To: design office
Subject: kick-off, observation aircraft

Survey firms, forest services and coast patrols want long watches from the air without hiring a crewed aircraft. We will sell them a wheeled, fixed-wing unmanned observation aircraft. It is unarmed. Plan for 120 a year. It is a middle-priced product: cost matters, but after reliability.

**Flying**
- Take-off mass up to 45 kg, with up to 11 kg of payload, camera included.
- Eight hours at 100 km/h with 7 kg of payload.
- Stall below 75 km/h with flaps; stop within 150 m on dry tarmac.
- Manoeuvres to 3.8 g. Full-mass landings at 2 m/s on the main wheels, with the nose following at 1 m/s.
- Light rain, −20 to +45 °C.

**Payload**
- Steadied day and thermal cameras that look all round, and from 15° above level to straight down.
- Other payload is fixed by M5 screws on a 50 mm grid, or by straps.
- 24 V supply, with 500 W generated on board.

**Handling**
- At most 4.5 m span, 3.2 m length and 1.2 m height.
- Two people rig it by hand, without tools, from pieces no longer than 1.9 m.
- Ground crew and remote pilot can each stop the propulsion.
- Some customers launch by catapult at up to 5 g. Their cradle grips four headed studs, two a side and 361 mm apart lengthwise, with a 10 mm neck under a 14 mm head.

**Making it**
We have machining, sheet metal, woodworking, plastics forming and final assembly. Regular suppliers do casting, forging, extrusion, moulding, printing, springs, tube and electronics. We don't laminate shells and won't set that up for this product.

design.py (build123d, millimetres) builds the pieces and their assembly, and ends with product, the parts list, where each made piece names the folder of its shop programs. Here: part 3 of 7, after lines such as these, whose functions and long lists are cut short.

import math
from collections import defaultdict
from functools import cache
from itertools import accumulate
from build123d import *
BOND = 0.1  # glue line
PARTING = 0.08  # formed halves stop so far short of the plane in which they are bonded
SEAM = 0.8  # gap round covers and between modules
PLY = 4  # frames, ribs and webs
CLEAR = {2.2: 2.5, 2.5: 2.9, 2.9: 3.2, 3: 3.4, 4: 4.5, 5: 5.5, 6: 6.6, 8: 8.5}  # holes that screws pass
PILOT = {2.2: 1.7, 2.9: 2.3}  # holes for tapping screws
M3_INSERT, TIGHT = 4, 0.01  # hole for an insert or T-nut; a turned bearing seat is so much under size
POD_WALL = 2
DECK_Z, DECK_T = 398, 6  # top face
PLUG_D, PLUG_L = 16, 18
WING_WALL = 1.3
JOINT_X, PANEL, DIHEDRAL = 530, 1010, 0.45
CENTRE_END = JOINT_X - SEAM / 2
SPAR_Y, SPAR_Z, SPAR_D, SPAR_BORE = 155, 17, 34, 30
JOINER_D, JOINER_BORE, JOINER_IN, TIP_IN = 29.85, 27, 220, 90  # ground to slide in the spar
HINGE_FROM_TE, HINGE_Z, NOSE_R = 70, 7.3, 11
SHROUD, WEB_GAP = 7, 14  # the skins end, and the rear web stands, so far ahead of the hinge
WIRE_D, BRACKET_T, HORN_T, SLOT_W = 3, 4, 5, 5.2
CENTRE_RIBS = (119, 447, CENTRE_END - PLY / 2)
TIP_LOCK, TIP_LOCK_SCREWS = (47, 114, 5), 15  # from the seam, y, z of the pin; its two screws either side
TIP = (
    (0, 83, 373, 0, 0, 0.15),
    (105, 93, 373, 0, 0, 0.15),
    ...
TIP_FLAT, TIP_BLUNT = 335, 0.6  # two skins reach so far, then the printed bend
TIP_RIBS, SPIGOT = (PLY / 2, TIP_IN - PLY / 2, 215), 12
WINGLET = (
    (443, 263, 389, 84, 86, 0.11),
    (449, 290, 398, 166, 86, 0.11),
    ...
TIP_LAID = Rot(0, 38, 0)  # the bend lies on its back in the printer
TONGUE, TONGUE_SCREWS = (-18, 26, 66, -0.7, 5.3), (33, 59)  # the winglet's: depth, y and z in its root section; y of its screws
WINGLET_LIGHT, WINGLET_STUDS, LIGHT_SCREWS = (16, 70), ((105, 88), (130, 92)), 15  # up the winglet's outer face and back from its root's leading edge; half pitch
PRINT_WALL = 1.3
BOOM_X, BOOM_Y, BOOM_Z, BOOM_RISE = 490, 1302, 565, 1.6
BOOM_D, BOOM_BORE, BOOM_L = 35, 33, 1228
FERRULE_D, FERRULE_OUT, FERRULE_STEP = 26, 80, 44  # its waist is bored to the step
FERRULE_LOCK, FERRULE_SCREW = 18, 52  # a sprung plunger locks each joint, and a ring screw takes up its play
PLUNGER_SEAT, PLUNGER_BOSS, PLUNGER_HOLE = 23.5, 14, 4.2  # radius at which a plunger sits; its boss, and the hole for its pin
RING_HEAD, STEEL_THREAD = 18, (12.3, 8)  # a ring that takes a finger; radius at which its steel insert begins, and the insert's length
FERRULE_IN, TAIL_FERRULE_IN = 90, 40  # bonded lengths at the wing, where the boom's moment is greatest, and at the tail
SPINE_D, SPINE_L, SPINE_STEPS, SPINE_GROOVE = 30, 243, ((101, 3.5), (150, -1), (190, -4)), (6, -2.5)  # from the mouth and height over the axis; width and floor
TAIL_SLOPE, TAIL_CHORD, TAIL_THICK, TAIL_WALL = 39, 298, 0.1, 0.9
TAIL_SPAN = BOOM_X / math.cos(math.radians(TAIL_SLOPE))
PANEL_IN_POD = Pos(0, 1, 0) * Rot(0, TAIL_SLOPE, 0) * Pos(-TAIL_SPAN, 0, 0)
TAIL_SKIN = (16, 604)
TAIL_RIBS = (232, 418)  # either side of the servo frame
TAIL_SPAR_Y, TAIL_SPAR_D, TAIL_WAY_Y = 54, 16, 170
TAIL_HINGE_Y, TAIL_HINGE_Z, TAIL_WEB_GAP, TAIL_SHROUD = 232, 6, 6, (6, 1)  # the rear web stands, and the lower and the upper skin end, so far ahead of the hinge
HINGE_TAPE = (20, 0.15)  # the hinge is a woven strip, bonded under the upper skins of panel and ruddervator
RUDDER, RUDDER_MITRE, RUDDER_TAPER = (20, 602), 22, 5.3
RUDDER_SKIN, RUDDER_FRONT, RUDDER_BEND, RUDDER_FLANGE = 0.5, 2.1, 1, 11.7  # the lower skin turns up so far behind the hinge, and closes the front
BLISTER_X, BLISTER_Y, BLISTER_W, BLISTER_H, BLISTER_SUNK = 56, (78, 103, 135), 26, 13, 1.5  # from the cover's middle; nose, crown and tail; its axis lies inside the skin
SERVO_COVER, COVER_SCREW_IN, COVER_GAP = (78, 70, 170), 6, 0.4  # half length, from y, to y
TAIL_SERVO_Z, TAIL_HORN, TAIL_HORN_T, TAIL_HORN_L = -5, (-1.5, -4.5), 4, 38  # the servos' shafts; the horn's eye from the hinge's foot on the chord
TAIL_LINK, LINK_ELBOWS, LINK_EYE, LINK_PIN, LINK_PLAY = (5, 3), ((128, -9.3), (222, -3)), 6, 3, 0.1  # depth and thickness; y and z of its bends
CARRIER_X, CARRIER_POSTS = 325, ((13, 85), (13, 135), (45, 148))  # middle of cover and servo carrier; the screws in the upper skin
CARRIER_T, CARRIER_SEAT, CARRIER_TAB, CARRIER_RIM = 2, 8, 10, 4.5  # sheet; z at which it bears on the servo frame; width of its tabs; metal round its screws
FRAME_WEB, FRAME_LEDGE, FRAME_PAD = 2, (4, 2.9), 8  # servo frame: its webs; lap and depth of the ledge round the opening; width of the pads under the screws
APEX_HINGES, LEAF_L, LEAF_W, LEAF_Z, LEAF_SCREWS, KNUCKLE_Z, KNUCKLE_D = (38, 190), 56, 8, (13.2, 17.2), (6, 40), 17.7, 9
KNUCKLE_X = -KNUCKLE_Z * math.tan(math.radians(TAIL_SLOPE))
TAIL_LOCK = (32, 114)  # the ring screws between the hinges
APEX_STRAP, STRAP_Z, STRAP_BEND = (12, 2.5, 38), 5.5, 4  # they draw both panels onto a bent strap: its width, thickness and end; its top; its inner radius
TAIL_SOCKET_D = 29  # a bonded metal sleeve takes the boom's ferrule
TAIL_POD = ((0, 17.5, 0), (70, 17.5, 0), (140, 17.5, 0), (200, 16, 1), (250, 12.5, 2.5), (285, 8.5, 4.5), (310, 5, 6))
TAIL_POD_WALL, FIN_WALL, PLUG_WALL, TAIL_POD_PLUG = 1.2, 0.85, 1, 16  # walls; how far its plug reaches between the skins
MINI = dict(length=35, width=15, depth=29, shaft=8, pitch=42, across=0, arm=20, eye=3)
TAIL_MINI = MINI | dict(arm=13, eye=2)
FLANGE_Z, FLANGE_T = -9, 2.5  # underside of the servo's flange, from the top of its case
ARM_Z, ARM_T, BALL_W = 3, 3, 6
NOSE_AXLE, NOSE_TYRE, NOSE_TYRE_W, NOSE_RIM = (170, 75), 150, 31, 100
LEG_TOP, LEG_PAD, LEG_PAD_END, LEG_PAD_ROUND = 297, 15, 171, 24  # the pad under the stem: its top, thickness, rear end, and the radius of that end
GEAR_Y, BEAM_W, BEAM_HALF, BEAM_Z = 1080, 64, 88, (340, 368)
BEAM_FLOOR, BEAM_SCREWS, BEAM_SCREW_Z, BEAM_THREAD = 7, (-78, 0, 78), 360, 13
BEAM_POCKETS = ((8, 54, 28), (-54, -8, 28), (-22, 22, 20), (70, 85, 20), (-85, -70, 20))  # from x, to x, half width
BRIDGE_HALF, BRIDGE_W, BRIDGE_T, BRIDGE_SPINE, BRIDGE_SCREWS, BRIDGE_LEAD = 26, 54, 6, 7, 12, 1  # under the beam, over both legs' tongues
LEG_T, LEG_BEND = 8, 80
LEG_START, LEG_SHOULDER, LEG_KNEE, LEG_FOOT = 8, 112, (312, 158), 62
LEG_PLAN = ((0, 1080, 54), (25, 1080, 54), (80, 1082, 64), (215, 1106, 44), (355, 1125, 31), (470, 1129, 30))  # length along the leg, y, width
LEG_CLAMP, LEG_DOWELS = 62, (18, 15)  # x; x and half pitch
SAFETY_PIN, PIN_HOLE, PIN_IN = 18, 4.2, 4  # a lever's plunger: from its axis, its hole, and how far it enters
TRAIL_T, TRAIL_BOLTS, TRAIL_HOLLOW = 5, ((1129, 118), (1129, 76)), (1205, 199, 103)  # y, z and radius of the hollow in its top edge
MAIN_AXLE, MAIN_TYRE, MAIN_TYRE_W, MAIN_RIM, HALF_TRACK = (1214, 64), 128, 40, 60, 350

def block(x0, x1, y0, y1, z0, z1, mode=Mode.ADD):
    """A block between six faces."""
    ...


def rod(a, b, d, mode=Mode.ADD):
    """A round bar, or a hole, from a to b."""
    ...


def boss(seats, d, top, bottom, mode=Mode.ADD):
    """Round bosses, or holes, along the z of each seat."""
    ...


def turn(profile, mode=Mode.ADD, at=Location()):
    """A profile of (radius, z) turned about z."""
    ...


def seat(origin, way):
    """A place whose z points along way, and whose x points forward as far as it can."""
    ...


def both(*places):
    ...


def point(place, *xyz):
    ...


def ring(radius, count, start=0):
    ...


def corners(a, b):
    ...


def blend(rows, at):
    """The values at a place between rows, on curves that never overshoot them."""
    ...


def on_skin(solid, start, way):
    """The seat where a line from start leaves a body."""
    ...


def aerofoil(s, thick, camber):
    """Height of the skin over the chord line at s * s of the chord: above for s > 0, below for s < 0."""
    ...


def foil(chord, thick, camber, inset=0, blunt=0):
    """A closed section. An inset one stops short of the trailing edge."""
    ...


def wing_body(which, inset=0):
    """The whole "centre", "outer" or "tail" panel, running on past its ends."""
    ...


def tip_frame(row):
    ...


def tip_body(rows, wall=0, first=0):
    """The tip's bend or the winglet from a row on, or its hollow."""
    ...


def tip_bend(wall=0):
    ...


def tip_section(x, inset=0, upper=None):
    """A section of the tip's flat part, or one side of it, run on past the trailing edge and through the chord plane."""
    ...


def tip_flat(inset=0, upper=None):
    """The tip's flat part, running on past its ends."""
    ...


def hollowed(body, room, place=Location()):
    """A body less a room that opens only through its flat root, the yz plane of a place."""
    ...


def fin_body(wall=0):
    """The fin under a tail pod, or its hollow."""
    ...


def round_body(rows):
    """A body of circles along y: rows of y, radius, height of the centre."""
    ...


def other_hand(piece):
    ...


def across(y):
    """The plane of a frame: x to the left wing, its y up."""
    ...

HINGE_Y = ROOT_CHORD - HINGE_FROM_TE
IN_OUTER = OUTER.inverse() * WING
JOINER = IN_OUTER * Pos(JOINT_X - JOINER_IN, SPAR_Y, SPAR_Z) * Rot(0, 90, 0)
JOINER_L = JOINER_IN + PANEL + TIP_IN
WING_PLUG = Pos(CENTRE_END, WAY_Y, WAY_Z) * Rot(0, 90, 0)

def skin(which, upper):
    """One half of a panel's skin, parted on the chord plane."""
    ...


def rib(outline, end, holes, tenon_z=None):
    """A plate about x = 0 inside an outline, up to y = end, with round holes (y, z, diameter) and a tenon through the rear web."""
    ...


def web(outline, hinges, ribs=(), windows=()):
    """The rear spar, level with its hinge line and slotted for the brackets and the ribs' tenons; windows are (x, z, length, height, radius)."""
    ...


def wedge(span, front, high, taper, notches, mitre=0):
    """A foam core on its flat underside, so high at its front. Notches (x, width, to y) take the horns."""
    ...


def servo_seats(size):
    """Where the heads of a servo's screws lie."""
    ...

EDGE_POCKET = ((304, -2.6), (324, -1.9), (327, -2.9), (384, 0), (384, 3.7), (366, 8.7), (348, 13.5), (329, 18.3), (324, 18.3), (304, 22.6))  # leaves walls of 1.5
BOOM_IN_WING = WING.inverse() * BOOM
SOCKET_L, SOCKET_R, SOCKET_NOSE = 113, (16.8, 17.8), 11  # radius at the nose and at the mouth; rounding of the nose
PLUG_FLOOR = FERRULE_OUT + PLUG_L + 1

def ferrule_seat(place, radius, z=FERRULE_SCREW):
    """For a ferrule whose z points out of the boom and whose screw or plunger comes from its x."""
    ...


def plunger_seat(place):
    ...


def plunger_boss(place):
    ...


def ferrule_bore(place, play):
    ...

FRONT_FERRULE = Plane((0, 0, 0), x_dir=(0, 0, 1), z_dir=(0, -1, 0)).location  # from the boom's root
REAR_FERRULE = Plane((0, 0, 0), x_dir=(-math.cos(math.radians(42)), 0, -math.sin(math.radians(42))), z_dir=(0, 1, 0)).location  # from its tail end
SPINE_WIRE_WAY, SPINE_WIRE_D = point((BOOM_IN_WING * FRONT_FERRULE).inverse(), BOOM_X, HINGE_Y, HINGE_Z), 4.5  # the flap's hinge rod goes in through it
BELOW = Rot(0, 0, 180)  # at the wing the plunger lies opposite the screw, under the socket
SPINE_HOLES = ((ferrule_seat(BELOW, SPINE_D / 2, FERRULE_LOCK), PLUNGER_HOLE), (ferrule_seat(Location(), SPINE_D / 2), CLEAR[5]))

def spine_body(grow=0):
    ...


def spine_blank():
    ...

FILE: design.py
def make_boom_spine():
    """Takes the boom's ferrule, and carries its moment through the thin trailing edge to the spar."""
    width, floor = SPINE_GROOVE
    with BuildPart() as p:
        add(spine_blank())
        add(spine_body(), mode=Mode.INTERSECT)
        with BuildSketch(Plane.YZ.offset(floor)):
            with Locations((0, (PLUG_FLOOR + SPINE_STEPS[-1][0]) / 2)):
                SlotCenterToCenter(SPINE_STEPS[-1][0] - PLUG_FLOOR, width, rotation=90)
        extrude(amount=20, mode=Mode.SUBTRACT)
        for place, d in SPINE_HOLES:
            boss([place], d, 1, -6, Mode.SUBTRACT)
        rod(SPINE_WIRE_WAY - (0, SPINE_D, 0), SPINE_WIRE_WAY + (0, SPINE_D, 0), SPINE_WIRE_D, Mode.SUBTRACT)
    return p.part


@cache
def make_left_boom_socket():
    x0, x1, mouth = CENTRE_RIBS[-2] + PLY / 2 + BOND, CENTRE_END - PLY - BOND, BOOM_IN_WING * FRONT_FERRULE
    with BuildPart() as room:
        block(x0 - 1, x1 + 1, SPAR_Y - 22, SPAR_Y + 152, -20, 60)
        add(wing_body("centre", 3.2), mode=Mode.INTERSECT)
        rod((x0 - 1, SPAR_Y, SPAR_Z), (x1 + 1, SPAR_Y, SPAR_Z), SPAR_D + 4, Mode.SUBTRACT)
        for a, b in ((x0 - 1, x0 + 4), (BOOM_X - 2, BOOM_X + 2), (x1 - 4, x1 + 1)):  # webs round the spar
            block(a, b, SPAR_Y - 22, SPAR_Y + 20, -20, 60, Mode.SUBTRACT)
        block(x0 - 1, x1 + 1, SPAR_Y + 43, SPAR_Y + 53, -20, 60, Mode.SUBTRACT)  # bulkhead for the spine's tip
    with BuildPart() as p:
        add(wing_body("centre", WING_WALL + BOND))
        block(x0, x1, SPAR_Y - 21, HINGE_Y, -50, 80, Mode.INTERSECT)
        add(room.part, mode=Mode.SUBTRACT)
        add(wing_body("centre") & Solid.make_box(CENTRE_END - x0 - 0.5, 90, 80, Plane((x0 + 0.5, HINGE_Y - SHROUD + 0.4, -20))))
        with BuildSketch(Plane(mouth * Plane.XZ.location)) as cone:
            Polygon((0, 0), (SOCKET_R[1], 0), (SOCKET_R[0], SOCKET_L), (0, SOCKET_L), align=None)
            fillet(cone.vertices().sort_by_distance((SOCKET_R[0], SOCKET_L, 0))[0], SOCKET_NOSE)
        revolve(axis=Axis(Plane(mouth).origin, Plane(mouth).z_dir))
        for a, b in ((x0 + 3, BOOM_X - 18.5), (BOOM_X + 18.5, x1 - 2)):
            with BuildSketch(Plane.YZ.offset(a)):
                Polygon(*EDGE_POCKET, align=None)
            extrude(amount=b - a, mode=Mode.SUBTRACT)
        plunger_boss(mouth * BELOW)
        add(mouth * spine_body(1.5 * BOND), mode=Mode.SUBTRACT)
        boss([mouth * Pos(2, 0, 0)], 12, SPINE_L, SPINE_STEPS[-1][0], Mode.SUBTRACT)  # for the lead
        boss([ferrule_seat(mouth, SPINE_D / 2)], RING_HEAD + 1, 6, -5, Mode.SUBTRACT)
        rod((x0 - 1, SPAR_Y, SPAR_Z), (x1 + 1, SPAR_Y, SPAR_Z), SPAR_D + 2 * BOND, Mode.SUBTRACT)
        rod((x0 - 1, HINGE_Y, HINGE_Z), (JOINT_X + 1, HINGE_Y, HINGE_Z), WIRE_D + 0.6, Mode.SUBTRACT)
    return p.part


def make_right_boom_socket():
    return other_hand(make_left_boom_socket())


TIP_PIN = Pos(0, *TIP_LOCK[1:]) * Rot(0, 90 + DIHEDRAL, 0)  # from the tip seam, in line with the joiner
TIP_SCREW = TIP_PIN * Pos(-12.5, 0, TIP_LOCK[0]) * Rot(0, -90, 0)
TIP_ROOT, TIP_PIN_IN = Pos(PANEL + SEAM, 0, 0), SEAM + PLY + BOND
WINGLET_SCREWS = [tip_frame(TIP[-1]) * Pos(TONGUE[0] / 2, y, -3.2) * Rot(180, 0, 0) for y in TONGUE_SCREWS]
TIP_PLUG = IN_OUTER * WING_PLUG * Pos(0, 0, SEAM + PANEL)
LIGHT_WAY = point(tip_frame(TIP[-2]), -3, 89, 2.5), point(tip_frame(WINGLET[0]), 0.6, 76, 2.3)  # from the hollow of the bend into the winglet


@cache
def on_winglet(up, back):
    """A seat on the winglet's outer face."""
    frame = Plane(tip_frame(WINGLET[0]) * Pos(up, back, 2))
    return on_skin(tip_body(WINGLET), frame.origin, -frame.z_dir)


def tip_light():
    return on_winglet(*WINGLET_LIGHT)


def winglet_seats():
    """The light's two screws, then the two that close the mount for an aerial."""
    return [*(tip_light() * Pos(s * LIGHT_SCREWS, 0, 0) for s in (1, -1)), *(on_winglet(*spot) for spot in WINGLET_STUDS)]


@cache
def tip_lock_seats():
    return [on_skin(tip_flat(), (TIP_LOCK[0] + s * TIP_LOCK_SCREWS, TIP_LOCK[1], 0), (0, 0, 1)) for s in (1, -1)]


def make_tip_lock_pin():
    """Bonded through the end rib, about the rib's inner face."""
    reach = TIP_PIN_IN + TIP_LOCK[0]
    with BuildPart() as p:
        turn([(0, -3), (10, -3), (10, 0), (6, 0), (6, reach + 9), (5, reach + 10), (0, reach + 10)])
        rod((-7, 0, reach), (7, 0, reach), 5, Mode.SUBTRACT)  # M5
    return p.part


TIP_SPAR = TIP_ROOT.inverse() * JOINER * Pos(0, 0, JOINER_L - TIP_IN)
TIP_SLEEVE, TIP_WAY, TIP_WELL = (1, TIP_IN - 1), (196, 9), 17


@cache
def tip_skin(upper):
    with BuildPart() as p:
        add(tip_flat())
        block(0, TIP_FLAT - 2 * PARTING, 0, 500, *((PARTING, 80) if upper else (-80, -PARTING)), Mode.INTERSECT)
        add(tip_flat(WING_WALL, upper), mode=Mode.SUBTRACT)
        if upper:
            boss([TIP_SCREW], TIP_WELL, 20, -5, Mode.SUBTRACT)
            boss(tip_lock_seats(), CLEAR[2.2], 1, -3, Mode.SUBTRACT)
    return p.part


def make_left_tip_upper_skin():
    return tip_skin(True)


def make_right_tip_upper_skin():
    return other_hand(tip_skin(True))


def make_left_tip_lower_skin():
    return tip_skin(False)


def make_right_tip_lower_skin():
    return other_hand(tip_skin(False))


def tip_rib(k):
    x = TIP_RIBS[k]
    way = (*TIP_WAY, 18) if k else (*tuple((TIP_ROOT.inverse() * TIP_PLUG).position)[1:], PLUG_D + 2 * BOND)
    holes = [way, (232, 10, 24), (266, 9, 18), (*tuple(point(TIP_SPAR, 0, 0, x - SEAM))[1:], (SPAR_D + 2 * BOND) if x < TIP_IN else 24)]
    return rib(Pos(-x - PLY / 2, 0, 0) * tip_section(x + PLY / 2, WING_WALL + 2 * BOND), 325, holes + [(*TIP_LOCK[1:], 12.4)] * (k == 0))


def make_tip_root_rib():
    return tip_rib(0)


def make_tip_inner_rib():
    return tip_rib(1)


def make_tip_outer_rib():
    return tip_rib(2)


@cache
def make_left_tip_lock_block():
    with BuildPart() as p:
        block(PLY + BOND, TIP_LOCK[0] + TIP_LOCK_SCREWS + 4, TIP_LOCK[1] - 10, TIP_LOCK[1] + 10, -4.5, 40)
        add(tip_flat(WING_WALL + BOND), mode=Mode.INTERSECT)
        boss([TIP_PIN], 12.4, TIP_LOCK[0] + 11, -1, Mode.SUBTRACT)
        boss([TIP_SCREW], TIP_WELL, 15, 0, Mode.SUBTRACT)
        boss([TIP_SCREW], CLEAR[5], 0, -20, Mode.SUBTRACT)
        boss(tip_lock_seats(), PILOT[2.2], 0, -8, Mode.SUBTRACT)
    return p.part


def make_right_tip_lock_block():
    return other_hand(make_left_tip_lock_block())


@cache
def make_left_tip_bend():
    top, root = tip_frame(TIP[-1]), Pos(TIP_FLAT, 0, 0)
    with BuildPart() as room:
        add(tip_bend(PRINT_WALL))
        block(TIP_FLAT - 1, TIP_FLAT + 2, 0, 400, -30, 50, Mode.SUBTRACT)
        block(400, 480, 200, 400, 60, 100, Mode.SUBTRACT)
        for y, d in ((226, 14), (262, 12)):  # for the lead, and to let the powder out
            rod((TIP_FLAT - 1, y, 8), (TIP_FLAT + 6, y, 8), d)
    with BuildPart() as spigot:
        add(Solid.make_loft([tip_section(x, WING_WALL + 2 * BOND) for x in (TIP_FLAT - SPIGOT, TIP_FLAT)]))
        add(Solid.make_loft([tip_section(x, WING_WALL + 1.6) for x in (TIP_FLAT - SPIGOT, TIP_FLAT)]) & Solid.make_box(20, 332, 80, Plane((TIP_FLAT - 15, 0, -40))), mode=Mode.SUBTRACT)
    with BuildPart() as p:
        add([hollowed(tip_bend(), room.part, root), spigot.part])
        add(top * Solid.make_box(1 - TONGUE[0] + 0.3, TONGUE[2] - TONGUE[1] + 0.4, TONGUE[4] - TONGUE[3] + 0.4, Plane((TONGUE[0] - 0.3, TONGUE[1] - 0.2, TONGUE[3] - 0.2))), mode=Mode.SUBTRACT)
        with BuildSketch(WINGLET_SCREWS[0] * Pos(0, (TONGUE_SCREWS[0] - TONGUE_SCREWS[1]) / 2, 0)):
            SlotCenterToCenter(TONGUE_SCREWS[1] - TONGUE_SCREWS[0], 8, rotation=90)
        extrude(amount=6, mode=Mode.SUBTRACT)
        boss(WINGLET_SCREWS, CLEAR[2.9], 0, -10, Mode.SUBTRACT)
        rod(*LIGHT_WAY, 4.5, Mode.SUBTRACT)
    with BuildPart() as laid:
        add(TIP_LAID * p.part)
    return laid.part


def make_right_tip_bend():
    return other_hand(make_left_tip_bend())


@cache
def make_left_winglet():
    root = tip_frame(WINGLET[0])
    with BuildPart() as room:
        add(tip_body(WINGLET[:4], PRINT_WALL))
        add(root * Solid.make_box(9, 200, 40, Plane((-1, -20, -20))), mode=Mode.SUBTRACT)
        boss([root * Pos(0, y, 2.3) * Rot(0, 90, 0) for y in (18, 76)], 4.5, 14, -1)  # lets the powder out, and the lead in
        boss(winglet_seats(), 6, 1, -20, Mode.SUBTRACT)
    with BuildPart() as p:
        add(hollowed(tip_body(WINGLET), room.part, root))
        add(root * Solid.make_box(1 - TONGUE[0], TONGUE[2] - TONGUE[1], TONGUE[4] - TONGUE[3], Plane((TONGUE[0], TONGUE[1], TONGUE[3]))))
        boss(WINGLET_SCREWS, PILOT[2.9], 0, -12, Mode.SUBTRACT)
        boss(winglet_seats(), PILOT[2.2], 1, -7, Mode.SUBTRACT)
        boss([tip_light()], 5.2, 1, -5, Mode.SUBTRACT)
    return p.part


def make_right_winglet():
    return other_hand(make_left_winglet())


def make_tail_light():
    with BuildPart() as p:
        turn([(0, -5), (2.5, -5), (2.5, 0), (4.5, 0), (4.5, 5.5), (0, 5.5)])
        with Locations((0, 0, 5.5)):
            Sphere(4.5, arc_size1=0, align=(Align.CENTER, Align.CENTER, Align.MIN))
    return p.part


LIGHT_FLANGE = 1.2


def make_winglet_light():
    with BuildPart() as p:
        with BuildSketch():
            SlotCenterToCenter(2 * LIGHT_SCREWS, 6)
            Circle(7.5)
            with Locations((LIGHT_SCREWS, 0), (-LIGHT_SCREWS, 0)):
                Circle(CLEAR[2.2] / 2, mode=Mode.SUBTRACT)
        extrude(amount=LIGHT_FLANGE)
        turn([(0, -3), (2.5, -3), (2.5, 0), (6, 0), (6, 2), (4.5, 3.5), (2, 4.2), (0, 4.2)])
    return p.part


def tube(d, bore, length):
    with BuildPart() as p:
        with BuildSketch():
            Circle(d / 2)
            if bore:
                Circle(bore / 2, mode=Mode.SUBTRACT)
        extrude(amount=length)
    return p.part


def make_socket(play=0, d=PLUG_D):
    """Round keyed connector, about its mating face. The contacts of a floating one follow the plug by its play."""
    r = d / 2 - 2.4 + play
    with BuildPart() as p:
        turn([(0, -PLUG_L), (d / 2, -PLUG_L), (d / 2, 0), (r + 0.5, 0), (r, -0.5), (r, -8), (0, -8)])
        block(-1.1 - play, 1.1 + play, r - 0.6, r + 1.2, -8, 0, Mode.SUBTRACT)
    return p.part


def make_brake_socket():
    """About the outside of the wall; its lead leaves sideways."""
    return turned((0, -9), (5.5, -9), (5.5, -POD_WALL - 2 * BOND), (4, -POD_WALL - 2 * BOND), (4, 2), (2.6, 2), (2.6, -2), (0, -2))


def make_brake_plug():
    return turned((0, -1.8), (2.55, -1.8), (2.55, 2), (4, 2), (4, 10), (3, 12), (0, 12))


def make_plug(d=PLUG_D):
    r = d / 2 - 2.45
    with BuildPart() as p:
        turn([(0, -7.8), (r - 0.55, -7.8), (r, -7.2), (r, SEAM), (d / 2, SEAM), (d / 2, PLUG_L), (0, PLUG_L)])
        block(-1, 1, r - 0.55, r + 1.05, -7, SEAM)
    return p.part


# ================================================================ booms and tail
def ferrule(length, bore, waist, lock=Location()):
    """Bonded into the boom, about the boom's end. Its bore steps down from the bonded part to the waist, and to the seat of thread insert and plug."""
    glued, out, plug = BOOM_BORE / 2 - BOND, FERRULE_D / 2, PLUG_D / 2 + BOND
    with BuildPart() as p:
        turn([(bore / 2, -length), (glued - 0.5, -length), (glued, 0.5 - length), (glued, 0), (out, 0), (out, FERRULE_OUT - 1), (out - 1, FERRULE_OUT),
              (plug, FERRULE_OUT), (plug, FERRULE_STEP), (waist / 2, FERRULE_STEP), (waist / 2, -6), (bore / 2, -6)])
        boss([ferrule_seat(Location(), out)], 8, 0, -8, Mode.SUBTRACT)  # M8
        boss([ferrule_seat(lock, out, FERRULE_LOCK)], PLUNGER_HOLE, 0, -8, Mode.SUBTRACT)
    return p.part


FERRULE_BORES, TAIL_FERRULE_BORES = (29.5, 19), (30, 22)


def make_boom_ferrule():
    return ferrule(FERRULE_IN, *FERRULE_BORES, BELOW)


def make_tail_ferrule():
    return ferrule(TAIL_FERRULE_IN, *TAIL_FERRULE_BORES)


def tail_lock_seat():
    return Pos(*TAIL_LOCK, TAIL_CHORD * aerofoil(math.sqrt((TAIL_LOCK[1] - 7.5) / TAIL_CHORD), TAIL_THICK, 0))


@cache
def carrier_seats():
    return [on_skin(wing_body("tail"), (CARRIER_X + s * x, y, 0), (0, 0, 1)) for x, y in CARRIER_POSTS for s in (1, -1)]


LEAF_SEATS = [Pos(x, y, LEAF_Z[0]) for y in APEX_HINGES for x in LEAF_SCREWS]
TAIL_WEB_Y = TAIL_HINGE_Y - TAIL_WEB_GAP - PLY
TAIL_SPAR = (12, 613)
FROM_CARRIER = Pos(-CARRIER_X, 0, 0)
LINK_FACE = BLISTER_X - TAIL_LINK[1] / 2 - LINK_PLAY  # where a shoulder screw bears on the servo's arm and on the horn
TAIL_SERVO = Plane((LINK_FACE - ARM_Z - ARM_T, BLISTER_Y[1], TAIL_SERVO_Z), x_dir=(0, 0, -1), z_dir=(1, 0, 0)).location  # the lower one, from the carrier's middle
LINK_EYES = ((BLISTER_Y[1], TAIL_SERVO_Z - TAIL_MINI["arm"]), (TAIL_HINGE_Y + TAIL_HORN[0], TAIL_HORN[1]))
RUDDER_HORNS = [CARRIER_X + s * (LINK_FACE - TAIL_HORN_T / 2) for s in (1, -1)]
# From the hinge's foot on the chord: the middle of the hinge tape, and the inner faces of the ruddervator's skins.
TAPE = Pos(0, 0, TAIL_HINGE_Z) * Rot(-RUDDER_TAPER, 0, 0)
TAPE_GAP = HINGE_TAPE[1] / 2 + BOND / 4
RUDDER_TOP, RUDDER_BED = TAPE * Pos(0, 0, TAPE_GAP), Pos(0, 0, -TAIL_HINGE_Z - TAPE_GAP) * Rot(RUDDER_TAPER, 0, 0)
RUDDER_CHORD, HORN_NOTCH = TAIL_CHORD - TAIL_HINGE_Y, 1.6  # the floor of the horns' notches in the lower skin's flange


@cache
def make_left_tail_upper_skin():
    with BuildPart() as p:
        add(skin("tail", True))
        boss(carrier_seats(), CLEAR[2.9], 1, -3, Mode.SUBTRACT)
        boss(LEAF_SEATS[1::2], 8.5, 1, -8, Mode.SUBTRACT)
        boss([tail_lock_seat()], CLEAR[5], 1, -3, Mode.SUBTRACT)
    return p.part


def make_right_tail_upper_skin():
    return other_hand(make_left_tail_upper_skin())


def cover_outline(grow=0):
    """The servo cover in plan, about its middle."""
    half, front, back = SERVO_COVER
    with BuildSketch(Pos(0, (front + back) / 2, 0)) as s:
        RectangleRounded(2 * (half + grow), back - front + 2 * grow, COVER_SCREW_IN + grow)
    return s.sketch.face()


def cover_opening():
    return Pos(CARRIER_X, 0, 0) * cover_outline(COVER_GAP)


@cache
def servo_cover_seats():
    """About the cover's middle."""
    half, front, back = SERVO_COVER
    seats = [on_skin(wing_body("tail"), (CARRIER_X + half - COVER_SCREW_IN, y, 0), (0, 0, -1)) for y in (front + COVER_SCREW_IN, back - COVER_SCREW_IN)]
    return both(*(FROM_CARRIER * s for s in seats))


@cache
def make_left_tail_lower_skin():
    with BuildPart() as p:
        add(skin("tail", False))
        extrude(cover_opening(), -30, mode=Mode.SUBTRACT)
    return p.part


def make_right_tail_lower_skin():
    return other_hand(make_left_tail_lower_skin())


def make_tail_rib():
    holes = ((TAIL_SPAR_Y, 0, TAIL_SPAR_D + 2 * BOND), (26, 0, 13), (79, 0, 19), (102, 0, 19), (125, 0, 19), (147, 0, 17), (TAIL_WAY_Y, 0, 14), (190, 0, 11))
    return rib(foil(TAIL_CHORD, TAIL_THICK, 0, TAIL_WALL + BOND), TAIL_WEB_Y - BOND, holes)


def make_tail_web():
    """The hinge tape lies on it, and the links pass through its two notches."""
    half = TAIL_CHORD * aerofoil(math.sqrt((TAIL_WEB_Y + PLY) / TAIL_CHORD), TAIL_THICK, 0) - TAIL_WALL - BOND
    top, (start, end) = point(TAPE, 0, -TAIL_WEB_GAP, -TAPE_GAP).Z, TAIL_SKIN
    notches = [spot for s in (-1, 1) for x in [CARRIER_X + s * (BLISTER_X - 1)] for spot in ((x - 6.5, -half), (x - 6.5, 2), (x + 6.5, 2), (x + 6.5, -half))]
    windows = [(x, (top - half) / 2, 30, 5, 2.4) for x in range(start + 28, end - 15, 38) if abs(abs(x - CARRIER_X) - BLISTER_X) > 28]
    return web(((start, -half), *notches, (end, -half), (end, top), (start, top)), (), windows=windows)


def make_hinge_tape():
    with BuildPart() as p:
        block(RUDDER[0] + 5, RUDDER[1], -HINGE_TAPE[0] / 2, HINGE_TAPE[0] / 2, -HINGE_TAPE[1] / 2, HINGE_TAPE[1] / 2)
    return p.part


def rudder_plan(front):
    """A ruddervator's skin from its front edge on, mitred at the apex."""
    return [*((RUDDER[0] + y * math.tan(math.radians(RUDDER_MITRE)), y) for y in (RUDDER_CHORD, front)), (RUDDER[1], front), (RUDDER[1], RUDDER_CHORD)]


def make_rudder_upper_skin():
    """About the middle of its thickness; turned over, it serves the other side."""
    with BuildPart() as p:
        with BuildSketch():
            Polygon(*rudder_plan(TAIL_SHROUD[1]), align=None)
        extrude(amount=RUDDER_SKIN / 2, both=True)
    return p.part


@cache
def make_left_rudder_lower_skin():
    """About its inner face. The flange closes the ruddervator's front."""
    start = RUDDER_FRONT + RUDDER_SKIN + RUDDER_BEND
    with BuildPart() as p:
        with BuildSketch():
            Polygon(*rudder_plan(start), align=None)
        extrude(amount=-RUDDER_SKIN)
        with BuildSketch(Plane.YZ.offset(rudder_plan(start)[1][0])):
            with Locations((start, RUDDER_BEND)):
                Circle(RUDDER_BEND + RUDDER_SKIN)
                Circle(RUDDER_BEND, mode=Mode.SUBTRACT)
                Rectangle(5, 5, align=Align.MAX, mode=Mode.INTERSECT)
            with Locations((RUDDER_FRONT, RUDDER_BEND)):
                Rectangle(RUDDER_SKIN, RUDDER_FLANGE - RUDDER_BEND, align=Align.MIN)
        extrude(amount=RUDDER[1] - rudder_plan(start)[1][0])
        for x in RUDDER_HORNS:
            block(x - TAIL_HORN_T / 2 - 2 * BOND, x + TAIL_HORN_T / 2 + 2 * BOND, 0, start, HORN_NOTCH, 20, Mode.SUBTRACT)
    return p.part


def make_right_rudder_lower_skin():
    return other_hand(make_left_rudder_lower_skin())


@cache
def make_left_rudder_core():
    front, under = RUDDER_FRONT + RUDDER_SKIN + RUDDER_BEND, Plane((RUDDER_BED * Pos(0, 0, BOND)).inverse() * TAPE * Pos(0, 0, -HINGE_TAPE[1] / 2))
    high = under.origin.Z - (front - under.origin.Y) * math.tan(math.radians(2 * RUDDER_TAPER))
    return wedge(RUDDER, front, high, 2 * RUDDER_TAPER, [(x, TAIL_HORN_T + 2 * BOND, TAIL_HORN_L + 3) for x in RUDDER_HORNS], RUDDER_MITRE)


def make_right_rudder_core():
    return other_hand(make_left_rudder_core())


def make_tail_horn():
    """Its tongue is bonded in the core and to both skins; its eye lies in the gap under the hinge."""
    top, floor = TAPE * Pos(0, 0, -TAPE_GAP), point(RUDDER_BED, 0, RUDDER_FRONT, HORN_NOTCH + 2 * BOND).Z
    spots = [point(top, 0, y, 0) for y in (TAIL_SHROUD[1], TAIL_HORN_L)] + [point(RUDDER_BED, 0, y, BOND) for y in (TAIL_HORN_L, TAIL_HORN_L / 2)]
    with BuildPart() as p:
        with BuildSketch(Plane.YZ):
            Polygon((TAIL_HORN[0], floor), *[(v.Y, v.Z) for v in spots[::-1]], (TAIL_HORN[0] - LINK_EYE / 3, TAIL_HORN[1] + LINK_EYE / 4), align=None)
            with Locations(TAIL_HORN):
                Circle(LINK_EYE / 2)
                Circle(TAIL_MINI["eye"] / 2, mode=Mode.SUBTRACT)  # M2
        extrude(amount=TAIL_HORN_T / 2, both=True)
    return p.part


def make_tail_link():
    """Cranked, so that it rises from the blister into the panel."""
    spots = [Vector(spot) for spot in (LINK_EYES[0], *LINK_ELBOWS, LINK_EYES[1])]
    with BuildPart() as p:
        with BuildSketch(Plane.YZ):
            for a, b in zip(spots, spots[1:]):
                SlotCenterPoint((a + b) / 2, b, TAIL_LINK[0])
            with Locations(LINK_EYES):
                Circle(LINK_EYE / 2)
                Circle(LINK_PIN / 2, mode=Mode.SUBTRACT)
        extrude(amount=TAIL_LINK[1] / 2, both=True)
    return p.part


def make_link_screw():
    """About its shoulder's seat."""
    length, r, thread = TAIL_LINK[1] + 2 * LINK_PLAY, LINK_PIN / 2 - 0.02, TAIL_MINI["eye"] / 2
    with BuildPart() as p:
        turn([(0, -ARM_T), (thread, -ARM_T), (thread, 0), (r, 0), (r, length), (2.5, length), (2.5, length + 2), (0, length + 2)])
        with BuildSketch(Plane.XY.offset(length + 2)):
            RegularPolygon(0.75, 6, major_radius=False)
        extrude(amount=-1.2, mode=Mode.SUBTRACT)
    return p.part


CARRIER_FACE = point(TAIL_SERVO, 0, 0, FLANGE_Z).X  # the servos' flanges bear on the carrier's tabs here
CARRIER_TABS = [point(TAIL_SERVO, 0, y, 0).Y for y in (-MINI["shaft"] - 0.3 - CARRIER_TAB, MINI["length"] - MINI["shaft"] + 0.3)]  # their front edges
CARRIER_FOOT = TAIL_SERVO_Z - CARRIER_RIM


def carrier_plan():
    """The carrier's flat middle, up to the bends of its four tabs."""
    edge, (front, rear, outer), (first, second) = CARRIER_FACE - 2 * CARRIER_T, CARRIER_POSTS, CARRIER_TABS
    with BuildSketch(mode=Mode.PRIVATE) as s:
        Polygon((0, front[1] - CARRIER_RIM), (edge - 8, front[1] - CARRIER_RIM), (edge - 3, first), (edge, first), (edge, first + CARRIER_TAB), (edge - 3, first + CARRIER_TAB),
                (edge - 3, second), (edge, second), (edge, second + CARRIER_TAB), (edge - 3, second + CARRIER_TAB), (edge - 3, outer[1] - CARRIER_RIM + 0.5), (outer[0], outer[1] - CARRIER_RIM + 0.5),
                (outer[0], outer[1] + CARRIER_RIM - 0.5), (edge - 9, outer[1] + CARRIER_RIM - 0.5), (rear[0], rear[1] + CARRIER_RIM), (0, rear[1] + CARRIER_RIM), align=None)
        with Locations(outer):
            Circle(CARRIER_RIM - 0.5)
        mirror(about=Plane.YZ)
        with Locations((0, (front[1] + rear[1]) / 2)):
            RectangleRounded(2 * edge - 20, rear[1] - front[1] - 2 * CARRIER_RIM, 8, mode=Mode.SUBTRACT)
    return s.sketch.face()


def make_tail_servo_carrier():
    """Holds both servos of a ruddervator, and comes out with them through the cover's opening. Drawn about its middle."""
    centre = (CARRIER_FACE - 2 * CARRIER_T, CARRIER_SEAT - 2 * CARRIER_T)
    with BuildPart() as p:
        for y in CARRIER_TABS:
            with BuildSketch(across(y)):
                with Locations(centre):
                    Circle(2 * CARRIER_T)
                    Circle(CARRIER_T, mode=Mode.SUBTRACT)
                    Rectangle(10, 10, align=Align.MIN, mode=Mode.INTERSECT)
                with Locations((CARRIER_FACE, centre[1])):
                    Rectangle(CARRIER_T, centre[1] - CARRIER_FOOT, align=Align.MAX)
            extrude(amount=-CARRIER_TAB)
        boss([TAIL_SERVO * s for s in servo_seats(TAIL_MINI)], PILOT[2.9], 0, -6, Mode.SUBTRACT)
        mirror(about=Plane.YZ)
        extrude(Pos(0, 0, CARRIER_SEAT) * carrier_plan(), CARRIER_T, dir=(0, 0, -1))
        boss([FROM_CARRIER * s for s in carrier_seats()], PILOT[2.9], 0, -12, Mode.SUBTRACT)
    return p.part


@cache
def blistered(inset=0):
    """The tail panel with its two egg-shaped blisters, about the cover's middle, or what lies inset under their skin."""
    (nose, crown, tail), level = BLISTER_Y, TAIL_CHORD * aerofoil(-math.sqrt(BLISTER_Y[1] / TAIL_CHORD), TAIL_THICK, 0) + BLISTER_SUNK
    radius = BLISTER_H + BLISTER_SUNK - inset
    with BuildPart() as egg:
        with BuildSketch():
            for length, half in ((tail - crown, Align.MIN), (crown - nose, Align.MAX)):
                add(Ellipse(radius, length - inset, mode=Mode.PRIVATE) & Rectangle(50, 50, align=(Align.MIN, half), mode=Mode.PRIVATE))
        revolve(axis=Axis.Y)
    blister_body = scale(Rot(0, -90, 0) * egg.part, ((BLISTER_W / 2 - inset) / radius, 1, 1), about=(0, 0, 0), mode=Mode.PRIVATE)
    with BuildPart() as p:
        add(FROM_CARRIER * wing_body("tail", inset))
        add([Pos(s * BLISTER_X, crown, level) * blister_body for s in (1, -1)])
    return p.part

def make_tail_servo_cover():
    with BuildPart() as p:
        extrude(Pos(0, 0, -5) * cover_outline(), -30)
        add(blistered(), mode=Mode.INTERSECT)
        add(blistered(TAIL_WALL), mode=Mode.SUBTRACT)
        boss(servo_cover_seats(), CLEAR[2.2], 1, -3, Mode.SUBTRACT)
    return p.part


def make_tail_servo_frame():
    """Bonded between two ribs, from the spar to the rear web and to both skins. The carrier is screwed to its pads, and the cover to its ledge. Drawn about its middle."""
    (half, front, back), (lap, depth), (x, y) = SERVO_COVER, FRAME_LEDGE, CARRIER_POSTS[-1]
    side, end = TAIL_RIBS[1] - CARRIER_X - PLY / 2 - BOND, TAIL_WEB_Y - BOND
    with BuildPart() as ledge_strip:
        block(0, half + lap, front - lap, back + lap, -20, 0)
        for start in (front - lap, back - lap):  # out to the rib
            block(half, side, start, start + 2 * lap, -20, 0)
        block(-1, half - lap, front + lap, back - lap, -21, 1, Mode.SUBTRACT)
        block(BLISTER_X - 3, BLISTER_X + 3, back - lap - 1, back + lap + 1, -21, 1, Mode.SUBTRACT)  # for the link
        add(FROM_CARRIER * wing_body("tail", depth), mode=Mode.SUBTRACT)
    with BuildPart() as p:
        block(0, FRAME_WEB / 2, TAIL_SPAR_Y, front + lap, -20, 20)
        block(0, FRAME_PAD, TAIL_SPAR_Y, TAIL_SPAR_Y + TAIL_SPAR_D / 2 + FRAME_WEB, -20, 20)  # saddle on the spar
        block(0, FRAME_WEB / 2, front, y, CARRIER_SEAT, 20)
        block(0, side, y - FRAME_WEB / 2, y + FRAME_WEB / 2, CARRIER_SEAT, 20)
        block(x - FRAME_WEB / 2, x + FRAME_WEB / 2, y + CARRIER_RIM + 2, end, -20, 20)
        block(x - FRAME_PAD / 2, x + FRAME_PAD / 2, y - FRAME_PAD / 2, back, CARRIER_SEAT, 20)
        for post_x, post_y in CARRIER_POSTS[:-1]:
            block(0, post_x + FRAME_PAD / 2, post_y - FRAME_PAD / 2, post_y + FRAME_PAD / 2, CARRIER_SEAT, 20)
        add(ledge_strip.part)
        boss(servo_cover_seats()[:2], 7, 0, -8)
        add(FROM_CARRIER * wing_body("tail", TAIL_WALL + BOND), mode=Mode.INTERSECT)
        for hole_y, d in ((TAIL_SPAR_Y, TAIL_SPAR_D + 2 * BOND), (TAIL_WAY_Y, 10), (188, 11), (204, 9)):
            rod((-1, hole_y, 0), (x + FRAME_PAD, hole_y, 0), d, Mode.SUBTRACT)
        boss([FROM_CARRIER * s for s in carrier_seats()[::2]], CLEAR[2.9], 0, -8, Mode.SUBTRACT)
        boss(servo_cover_seats()[:2], PILOT[2.2], 0, -9, Mode.SUBTRACT)
        mirror(about=Plane.YZ)
    return p.part


def tail_plug(x0, x1, pockets):
    """What fills the end of a tail panel inside its skins, and the room that pockets (from x, to x, from y, to y) take out of it."""
    with BuildPart() as p:
        add(wing_body("tail", TAIL_WALL + BOND))
        block(x0, x1, 0, TAIL_WEB_Y - BOND, -30, 30, Mode.INTERSECT)
    with BuildPart() as room:
        for pocket in pockets:
            block(*pocket, -30, 30)
        add(wing_body("tail", TAIL_WALL + BOND + PLUG_WALL), mode=Mode.INTERSECT)
    return p.part, room.part


@cache
def make_left_apex_cap():
    """Hollow, with a rib under each hinge leaf and a sleeve round the spar."""
    front, rear = APEX_HINGES
    plug, pockets = tail_plug(TAIL_SKIN[0] - 1, LEAF_SCREWS[1] + 5, [(-19, 50, *ys) for ys in ((5, front - 1), (front + 1, rear - 1), (rear + 1, TAIL_WEB_Y - 1.6))])
    mitre, (width, thickness, _) = Plane((0.4, 0, 0), z_dir=(1, 0, math.tan(math.radians(TAIL_SLOPE)))), APEX_STRAP
    with BuildPart() as room:
        add(pockets)
        split(bisect_by=mitre.offset(1.5))
        rod((TAIL_SPAR[0] - 2, TAIL_SPAR_Y, 0), (60, TAIL_SPAR_Y, 0), TAIL_SPAR_D + 4, Mode.SUBTRACT)
        block(TAIL_SPAR[0] - 2, 60, TAIL_SPAR_Y - 1, TAIL_SPAR_Y + 1, -20, 20, Mode.SUBTRACT)
        boss([Pos(*TAIL_LOCK, 0)], 12, 20, STRAP_Z, Mode.SUBTRACT)
        boss(LEAF_SEATS, 7.8, 0, -13, Mode.SUBTRACT)
    with BuildPart() as p:
        add(wing_body("tail"))
        block(-19, TAIL_SKIN[0] - 0.4, -5, TAIL_HINGE_Y - TAIL_WEB_GAP, -30, 30, Mode.INTERSECT)
        add(plug)
        add(room.part, mode=Mode.SUBTRACT)
        split(bisect_by=mitre)
        block(-19, 10, TAIL_LOCK[1] - width / 2 - 0.3, TAIL_LOCK[1] + width / 2 + 0.3, STRAP_Z - thickness - 2, STRAP_Z + 0.2, Mode.SUBTRACT)
        boss([Pos(*TAIL_LOCK, 0)], CLEAR[5], 20, 0, Mode.SUBTRACT)
        boss(LEAF_SEATS, 7.8, 0, -6)
        boss(LEAF_SEATS, PILOT[2.9], 0, -11, Mode.SUBTRACT)
        rod((TAIL_SPAR[0], TAIL_SPAR_Y, 0), (60, TAIL_SPAR_Y, 0), TAIL_SPAR_D + 2 * BOND, Mode.SUBTRACT)
    return p.part


def make_right_apex_cap():
    return other_hand(make_left_apex_cap())


def make_apex_strap():
    """Lies in both apex caps, and is drawn about the apex with its legs sloping down. The two ring screws lock the panels to it."""
    width, thickness, end = APEX_STRAP
    middle, slope = STRAP_Z - thickness / 2, Rot(0, TAIL_SLOPE, 0)
    x, _, z = point(slope, end, 0, middle)
    with BuildPart() as p:
        with BuildSketch(across(0)):
            with BuildLine():
                FilletPolyline((-x, z), (0, middle / math.cos(math.radians(TAIL_SLOPE))), (x, z), radius=STRAP_BEND + thickness / 2)
            trace(line_width=thickness)
        extrude(amount=width / 2, both=True)
        boss(both(slope * Pos(TAIL_LOCK[0], 0, STRAP_Z)), 5, 1, -thickness - 1, Mode.SUBTRACT)  # M5
    return p.part


LEAF_STEP = -6


def make_hinge_leaf():
    """One half of an apex hinge, lapped at its knuckle."""
    with BuildPart() as p:
        with BuildSketch(across(0)):
            shoulder = (KNUCKLE_X + KNUCKLE_D / 2 * math.sin(math.radians(20)), KNUCKLE_Z + KNUCKLE_D / 2 * math.cos(math.radians(20)))
            Polygon((KNUCKLE_X, LEAF_Z[0]), (LEAF_L, LEAF_Z[0]), (LEAF_L, LEAF_Z[1] - 1.5), (LEAF_L - 6, LEAF_Z[1]), (0, LEAF_Z[1]), shoulder, align=None)
            with Locations((KNUCKLE_X, KNUCKLE_Z)):
                Circle(KNUCKLE_D / 2)
                Circle(2.1, mode=Mode.SUBTRACT)
        extrude(amount=LEAF_W / 2, both=True)
        block(-30, LEAF_STEP, -LEAF_W, 0, 0, 40, Mode.SUBTRACT)
        boss([Pos(x, 0, 0) for x in LEAF_SCREWS], CLEAR[2.9], 30, 0, Mode.SUBTRACT)
    return p.part


TAIL_LIGHT = seat((0, TAIL_POD[-1][0], TAIL_POD[-1][2]), (0, 1, 0))
TRIM_SEAT = Pos(17, 140, 0) * Rot(0, 90, 0)  # for a trim weight, on the tail pod's outer side


SOCKET_HOLES = ((ferrule_seat(Location(), TAIL_SOCKET_D / 2, FERRULE_LOCK), PLUNGER_HOLE), (ferrule_seat(Location(), TAIL_SOCKET_D / 2), CLEAR[5]))


def make_tail_socket():
    """Bonded in the tail pod, about its mouth. The boom's ferrule slides in it, and plunger and ring screw bear on it."""
    inner, outer, length = (FERRULE_D + 0.06) / 2, TAIL_SOCKET_D / 2, FERRULE_OUT + SEAM - BOND
    with BuildPart() as p:
        turn([(inner + 0.6, 0), (outer, 0), (outer, length - 0.4), (outer - 0.4, length), (inner, length), (inner, 0.6)])
        for place, d in SOCKET_HOLES:
            boss([place], d, 1, -4, Mode.SUBTRACT)
    return p.part


@cache
def make_left_tail_pod():
    """A fairing round the boom's socket, with panel root and fin in one, about the boom's end."""
    end, spar, behind = TAIL_SKIN[1], TAIL_SPAR_D / 2 + 2, FERRULE_OUT + SEAM + 2
    beside_spar = [(end - 30, end + 6, *ys) for ys in ((5, TAIL_SPAR_Y - spar), (TAIL_SPAR_Y + spar, TAIL_WEB_Y - 2))]
    plug, pockets = tail_plug(end - TAIL_POD_PLUG, end + 1, [*beside_spar, (end + 2, TAIL_SPAN, behind, TAIL_POD[-3][0])])
    with BuildPart() as room:
        add(round_body([(max(y, behind), r - TAIL_POD_WALL, z) for y, r, z in TAIL_POD[1:-1]]))
        add(PANEL_IN_POD * pockets)
        boss([REAR_FERRULE], PLUG_D + 3, PLUG_FLOOR + 1.5, 0, Mode.SUBTRACT)  # holds the connector
    with BuildPart() as p:
        add(round_body(TAIL_POD))
        add(PANEL_IN_POD * (wing_body("tail") & Solid.make_box(TAIL_SPAN - end - 0.4, 400, 60, Plane((end + 0.4, -5, -30)))))
        add(fin_body())
        add(PANEL_IN_POD * plug)
        add(room.part, mode=Mode.SUBTRACT)
        add(fin_body(FIN_WALL), mode=Mode.SUBTRACT)
        plunger_boss(REAR_FERRULE)
        boss([TRIM_SEAT], 10, -0.4, -10)
        boss([TRIM_SEAT], 5, 1, -9, Mode.SUBTRACT)
        ferrule_bore(REAR_FERRULE, TAIL_SOCKET_D - FERRULE_D + 3 * BOND)
        boss([plunger_seat(REAR_FERRULE)], 7, 0, -10, Mode.SUBTRACT)
        boss([REAR_FERRULE], 8, PLUG_FLOOR + 2, FERRULE_OUT, Mode.SUBTRACT)
        boss([ferrule_seat(REAR_FERRULE, TAIL_SOCKET_D / 2)], RING_HEAD + 1, 6, -5, Mode.SUBTRACT)
        rod(point(PANEL_IN_POD, end - 30, TAIL_SPAR_Y, 0), point(PANEL_IN_POD, TAIL_SPAR[1] + 0.5, TAIL_SPAR_Y, 0), TAIL_SPAR_D + 2 * BOND, Mode.SUBTRACT)
        for y in (112, 132):  # lets the powder out of the fin
            rod((0, y, 0), (1.6, y, -30), 5, Mode.SUBTRACT)
        boss([TAIL_LIGHT], 5.2, 1, -30, Mode.SUBTRACT)
    return p.part


def make_right_tail_pod():
    return other_hand(make_left_tail_pod())


# ================================================================ landing gear
def make_gear_beam():
    """About the middle of its underside."""
    height = BEAM_Z[1] - BEAM_Z[0]
    with BuildPart() as p:
        with BuildSketch():
            RectangleRounded(2 * BEAM_HALF, BEAM_W, 4)
        extrude(amount=height)
        with BuildSketch(Plane.XY.offset(BEAM_FLOOR)):
            for x0, x1, half in BEAM_POCKETS:
                with Locations(((x0 + x1) / 2, 0)):
                    RectangleRounded(x1 - x0, 2 * half, 5.5)
        extrude(amount=height, mode=Mode.SUBTRACT)
        boss(both(Pos(LEG_CLAMP, 0, 0)), 8, height, 0, Mode.SUBTRACT)  # M8
        boss([Pos(x, y, 0) for x, y in corners(*LEG_DOWELS)], 6, height, 0, Mode.SUBTRACT)
        boss(BRIDGE_SEATS, CLEAR[6], 0, -BEAM_FLOOR, Mode.SUBTRACT)
        boss(BEAM_SEATS, 5, 0, -BEAM_THREAD, Mode.SUBTRACT)  # M5
    return p.part


def make_leg_bridge():
    """Holds both legs' tongues against the beam, and so takes the landing's leverage off the clamp levers. About the beam's underside."""
    gap = LEG_T + BOND
    half = ((BRIDGE_SPINE, 0), (BRIDGE_SPINE, -gap), (BRIDGE_HALF - BRIDGE_LEAD, -gap), (BRIDGE_HALF, -gap - BRIDGE_LEAD), (BRIDGE_HALF, -gap - BRIDGE_T))
    with BuildPart() as p:
        with BuildSketch(across(0)):
            Polygon(*half[::-1], *[(-x, z) for x, z in half], align=None)
        extrude(amount=BRIDGE_W / 2, both=True)
        boss(BRIDGE_SEATS, 6, 0, -30, Mode.SUBTRACT)  # M6
    return p.part


BEAM_SEATS = [seat((x, s * BEAM_W / 2, BEAM_SCREW_Z - BEAM_Z[0]), (0, s, 0)) for s in (-1, 1) for x in BEAM_SCREWS]
BRIDGE_SEATS = [Pos(0, s * BRIDGE_SCREWS, BEAM_FLOOR) for s in (1, -1)]
LEG_Z = BEAM_Z[0] - LEG_T / 2
LEG_SLOPE = math.degrees(math.atan2(LEG_Z - LEG_KNEE[1], LEG_KNEE[0] - LEG_SHOULDER))
LEG_FACE = LEG_KNEE[0] + LEG_T / 2
LEG_DOWEL_HOLE, LEG_SLOT, LEG_STEPS = 6.2, 20, 48


@cache
def leg_line():
    """The middle of the leg's thickness, seen from ahead."""
    with BuildLine(across(0)) as line:
        FilletPolyline((LEG_START, LEG_Z), (LEG_SHOULDER, LEG_Z), LEG_KNEE, (LEG_KNEE[0], LEG_FOOT), radius=LEG_BEND)
    return Wire(line.edges())


def leg_plan():
    """Length along the leg, middle and width at even steps."""
    length = leg_line().length
    return [(length * k / LEG_STEPS, *blend(LEG_PLAN, length * k / LEG_STEPS)) for k in range(LEG_STEPS + 1)]


def leg_frames():
    """Place and direction at the same steps."""
    line = leg_line()
    start = 0 if line.position_at(0).X < LEG_SHOULDER else 1
    return [(line.position_at(u), line.tangent_at(u) * (1 - 2 * start)) for u in (abs(start - k / LEG_STEPS) for k in range(LEG_STEPS + 1))]


@cache
def make_left_main_leg():
    plan = [Plane((at.X, y, at.Z), x_dir=(0, 1, 0), z_dir=way) * Wire.make_rect(width, 3 * LEG_T) for (at, way), (_, y, width) in zip(leg_frames(), leg_plan())]
    with BuildPart() as p:
        with BuildSketch(across(GEAR_Y - 50)):
            with BuildLine():
                FilletPolyline((LEG_START, LEG_Z), (LEG_SHOULDER, LEG_Z), LEG_KNEE, (LEG_KNEE[0], LEG_FOOT), radius=LEG_BEND)
            trace(line_width=LEG_T)
        extrude(amount=150, dir=(0, 1, 0))
        add(Solid.make_loft(plan), mode=Mode.INTERSECT)
        boss([Pos(LEG_CLAMP, GEAR_Y, LEG_Z)], CLEAR[8], 5, -5, Mode.SUBTRACT)
        boss([Pos(LEG_CLAMP, GEAR_Y - SAFETY_PIN, LEG_Z)], PIN_HOLE, 5, -5, Mode.SUBTRACT)
        with BuildSketch(Pos(LEG_DOWELS[0] - LEG_SLOT / 2, GEAR_Y, LEG_Z)):  # the tongue slides in along the dowels
            with Locations((0, LEG_DOWELS[1]), (0, -LEG_DOWELS[1])):
                SlotCenterToCenter(LEG_SLOT, LEG_DOWEL_HOLE)
        extrude(amount=LEG_T, both=True, mode=Mode.SUBTRACT)
        boss([seat((LEG_FACE, y, z), (1, 0, 0)) for y, z in TRAIL_BOLTS], CLEAR[6], 1, -10, Mode.SUBTRACT)
    return p.part


def make_right_main_leg():
    return other_hand(make_left_main_leg())


def clamp_lever(stud, reach):
    """About its bearing face, the handle toward x and the plunger behind it."""
    with BuildPart() as p:
        turn([(0, 0), (9.5, 0), (9.5, 10), (7.5, 15), (0, 15)])
        with BuildSketch(Pos(-SAFETY_PIN, 0, 1)):
            SlotOverall(26, 14)
        extrude(amount=9)
        boss([Pos(-SAFETY_PIN, 0, 0)], 4, 11, 0, Mode.SUBTRACT)
        add(Solid.make_loft([Plane((x, 0, z), x_dir=(0, 1, 0), z_dir=(1, 0, 0)) * Wire.make_ellipse(w, h) for x, z, w, h in ((4, 8, 6, 5), (reach / 2, 9, 5, 3.5), (reach - 4, 11, 8, 4), (reach, 11, 5, 2.5))]))
        boss([Location()], 8, *((0, -stud) if stud else (13, 0)), Mode.ADD if stud else Mode.SUBTRACT)
    return p.part


def make_leg_lever():
    return clamp_lever(24, 45)


def make_nose_lever():
    return clamp_lever(0, 40)


def safety_pin(reach):
    """A sprung plunger, which stands in a hole of the leg and keeps the lever from turning."""
    return turned((0, -reach), (1.5, -reach), (2, 0.5 - reach), (2, 17), (5, 18), (5, 20), (0, 20))


def make_safety_pin():
    return safety_pin(COLLAR_L + PIN_IN)


def make_leg_safety_pin():
    return safety_pin(PIN_IN)


BRAKE_SPOTS, HUB_BOLTS, HUB_WINDOWS = ring(17, 3, 0), ring(19, 3, 30), ring(18.5, 6, 0)
WHEEL = Plane((HALF_TRACK, *MAIN_AXLE), x_dir=(0, -1, 0), z_dir=(1, 0, 0)).location
TRAIL_Z = LEG_FACE + TRAIL_T - HALF_TRACK  # the plate's outer face, along the axle
HUB_HALF, HUB_DISH, HUB_RECESS, HUB_ROOM = 18, 13, -13.7, 52
HUB_SHOULDER = (HUB_RECESS + 7, HUB_DISH - 7)  # between the two 608 bearings, which locate the hub both ways
HUB_WELLS, HUB_WELL_D = ((-11.5, -2.5), (1.5, 10.5)), 51  # two grooves under the tyre lighten the rim
BRAKE_GAP, BRAKE_SPRING_T = 0.3, 0.5


def make_trailing_plate():
    with BuildPart() as p:
        with BuildSketch(Plane.YZ):
            with Locations(TRAIL_BOLTS):
                Circle(11)
            with Locations(MAIN_AXLE):
                Circle(24)
            make_hull()
            with Locations(TRAIL_HOLLOW[:2]):
                Circle(TRAIL_HOLLOW[2], mode=Mode.SUBTRACT)
            with Locations(TRAIL_BOLTS):
                Circle(CLEAR[6] / 2, mode=Mode.SUBTRACT)
            with Locations(MAIN_AXLE):
                Circle(4.1, mode=Mode.SUBTRACT)
            with Locations([tuple(point(WHEEL, x, y, 0))[1:] for x, y in BRAKE_SPOTS]):
                Circle(CLEAR[3] / 2, mode=Mode.SUBTRACT)
        extrude(amount=TRAIL_T / 2, both=True)
    return p.part


AXLE_ENDS = (TRAIL_Z - TRAIL_T - 11, HUB_DISH + 10)


def make_main_axle():
    """M8 at both ends; 608 bearings against the collar."""
    a, b = AXLE_ENDS
    with BuildPart() as p:
        turn([(0, a), (3.2, a), (4, a + 0.8), (4, TRAIL_Z), (6, TRAIL_Z), (6, HUB_RECESS), (4, HUB_RECESS), (4, b - 0.8), (3.2, b), (0, b)])
    return p.part


def hub_blank():
    rim, bore = MAIN_RIM / 2, (22 - TIGHT) / 2  # 608
    with BuildPart() as p:
        turn([(11.5, HUB_RECESS), (HUB_ROOM / 2, HUB_RECESS), (HUB_ROOM / 2, -HUB_HALF), (rim + 2, -HUB_HALF), (rim + 2, 2 - HUB_HALF), (rim, 2 - HUB_HALF), (rim, HUB_HALF - 2), (rim + 2, HUB_HALF - 2),
              (rim + 2, HUB_HALF), (HUB_ROOM / 2, HUB_HALF), (HUB_ROOM / 2, HUB_DISH), (11.5, HUB_DISH), (bore, HUB_DISH - 0.5), (bore, HUB_SHOULDER[1]), (9, HUB_SHOULDER[1]),
              (9, HUB_SHOULDER[0]), (bore, HUB_SHOULDER[0]), (bore, HUB_RECESS + 0.5)])
    return p.part


def make_main_hub():
    with BuildPart() as p:
        add(hub_blank())
        for a, b in HUB_WELLS:
            turn([(HUB_WELL_D / 2, a), (MAIN_RIM, a), (MAIN_RIM, b), (HUB_WELL_D / 2, b)], Mode.SUBTRACT)
        boss([Pos(x, y, 0) for x, y in HUB_WINDOWS], 10, 20, -20, Mode.SUBTRACT)
        boss([Pos(x, y, 0) for x, y in HUB_BOLTS], CLEAR[3], 20, -20, Mode.SUBTRACT)
    return p.part


def make_hub_spacer():
    return tube(12, 8.2, HUB_SHOULDER[1] - HUB_SHOULDER[0])


def tyre(d, width, rim, bead, shoulder, grooves=()):
    with BuildPart() as p:
        with BuildSketch(Plane.XZ) as s:
            with Locations(((d + rim) / 4 + 1.2, 0)):
                Rectangle((d - rim) / 2 - 4.8 + 2.4, width)
            fillet(s.vertices().group_by(Axis.X)[-1], shoulder)
            fillet(s.vertices().group_by(Axis.X)[0], 3)
            with Locations((rim / 2 + 2, 0)):
                Rectangle(4, bead)
            for z in grooves:
                with Locations((d / 2, z)):
                    Rectangle(3.5, 1.6, mode=Mode.SUBTRACT)
        revolve(axis=Axis.Z)
    return p.part


def make_main_tyre():
    return tyre(MAIN_TYRE, MAIN_TYRE_W, MAIN_RIM, 2 * HUB_HALF - 4, 14, (-9, -3, 3, 9))


def make_nose_tyre():
    return tyre(NOSE_TYRE, NOSE_TYRE_W, NOSE_RIM, 22, 15)


def make_brake_coil():
    with BuildPart() as p:
        turn([(7, TRAIL_Z), (23, TRAIL_Z), (23, -HUB_HALF), (7, -HUB_HALF)])
        boss([Pos(x, y, TRAIL_Z) for x, y in BRAKE_SPOTS], 3, 7, 0, Mode.SUBTRACT)
    return p.part


def make_brake_spring():
    """The armature's diaphragm spring, with the three nuts by which it is screwed to the hub. Its rivets to the disc lie between them."""
    with BuildPart() as p:
        turn([(12, HUB_RECESS - BRAKE_SPRING_T), (23, HUB_RECESS - BRAKE_SPRING_T), (23, HUB_RECESS), (12, HUB_RECESS)])
        boss([Pos(x, y, HUB_RECESS) for x, y in HUB_BOLTS], 5.4, 0, -3.5)
        boss([Pos(x, y, HUB_RECESS) for x, y in HUB_BOLTS], 3, 0, -3.5, Mode.SUBTRACT)
    return p.part


def make_brake_disc():
    """The coil draws it across the gap, and the spring brings it back."""
    face, back = BRAKE_GAP - HUB_HALF, HUB_RECESS - BRAKE_SPRING_T
    with BuildPart() as p:
        turn([(12, face), (23, face), (23, back), (12, back)])
        boss([Pos(x, y, 0) for x, y in HUB_BOLTS], 5.5, 0, -20, Mode.SUBTRACT)
    return p.part


NOSE_WHEEL = seat((0, *NOSE_AXLE), (1, 0, 0))
SPACER_L = 8


def make_nose_hub():
    with BuildPart() as p:
        half = [(8, 4), (11 + BOND / 2, 4), (11 + BOND / 2, 11), (16, 11), (18, 5), (40, 5), (44, 13), (NOSE_RIM / 2 + 2, 13), (NOSE_RIM / 2 + 2, 11), (NOSE_RIM / 2, 11)]
        turn(half + [(r, -z) for r, z in half[::-1]])
        with BuildSketch() as s:
            with PolarLocations(0, 6):
                Polygon((19, 0), (37, -11), (37, 11), align=None)
            fillet(s.vertices(), 2)
        extrude(amount=15, both=True, mode=Mode.SUBTRACT)
    return p.part


def make_axle_spacer():
    return tube(12, 8.2, SPACER_L)


DRIVE_PIN_Z, DRIVE_PIN_L = LEG_TOP - 3, 22
ARM_TOP = DECK_Z - FLANGE_Z + ARM_Z + ARM_T
STEERING_ARM_T, COLLAR_L = 8, 9
HOUSING_Z = (LEG_TOP + 5, ARM_TOP - STEERING_ARM_T - 1.2)
STEM_ENDS = (LEG_TOP - LEG_PAD - 20, ARM_TOP + 1)
DRIVE_SLOT = (DRIVE_PIN_L + 4, 3.1, DRIVE_PIN_Z - 2)  # length, width, floor
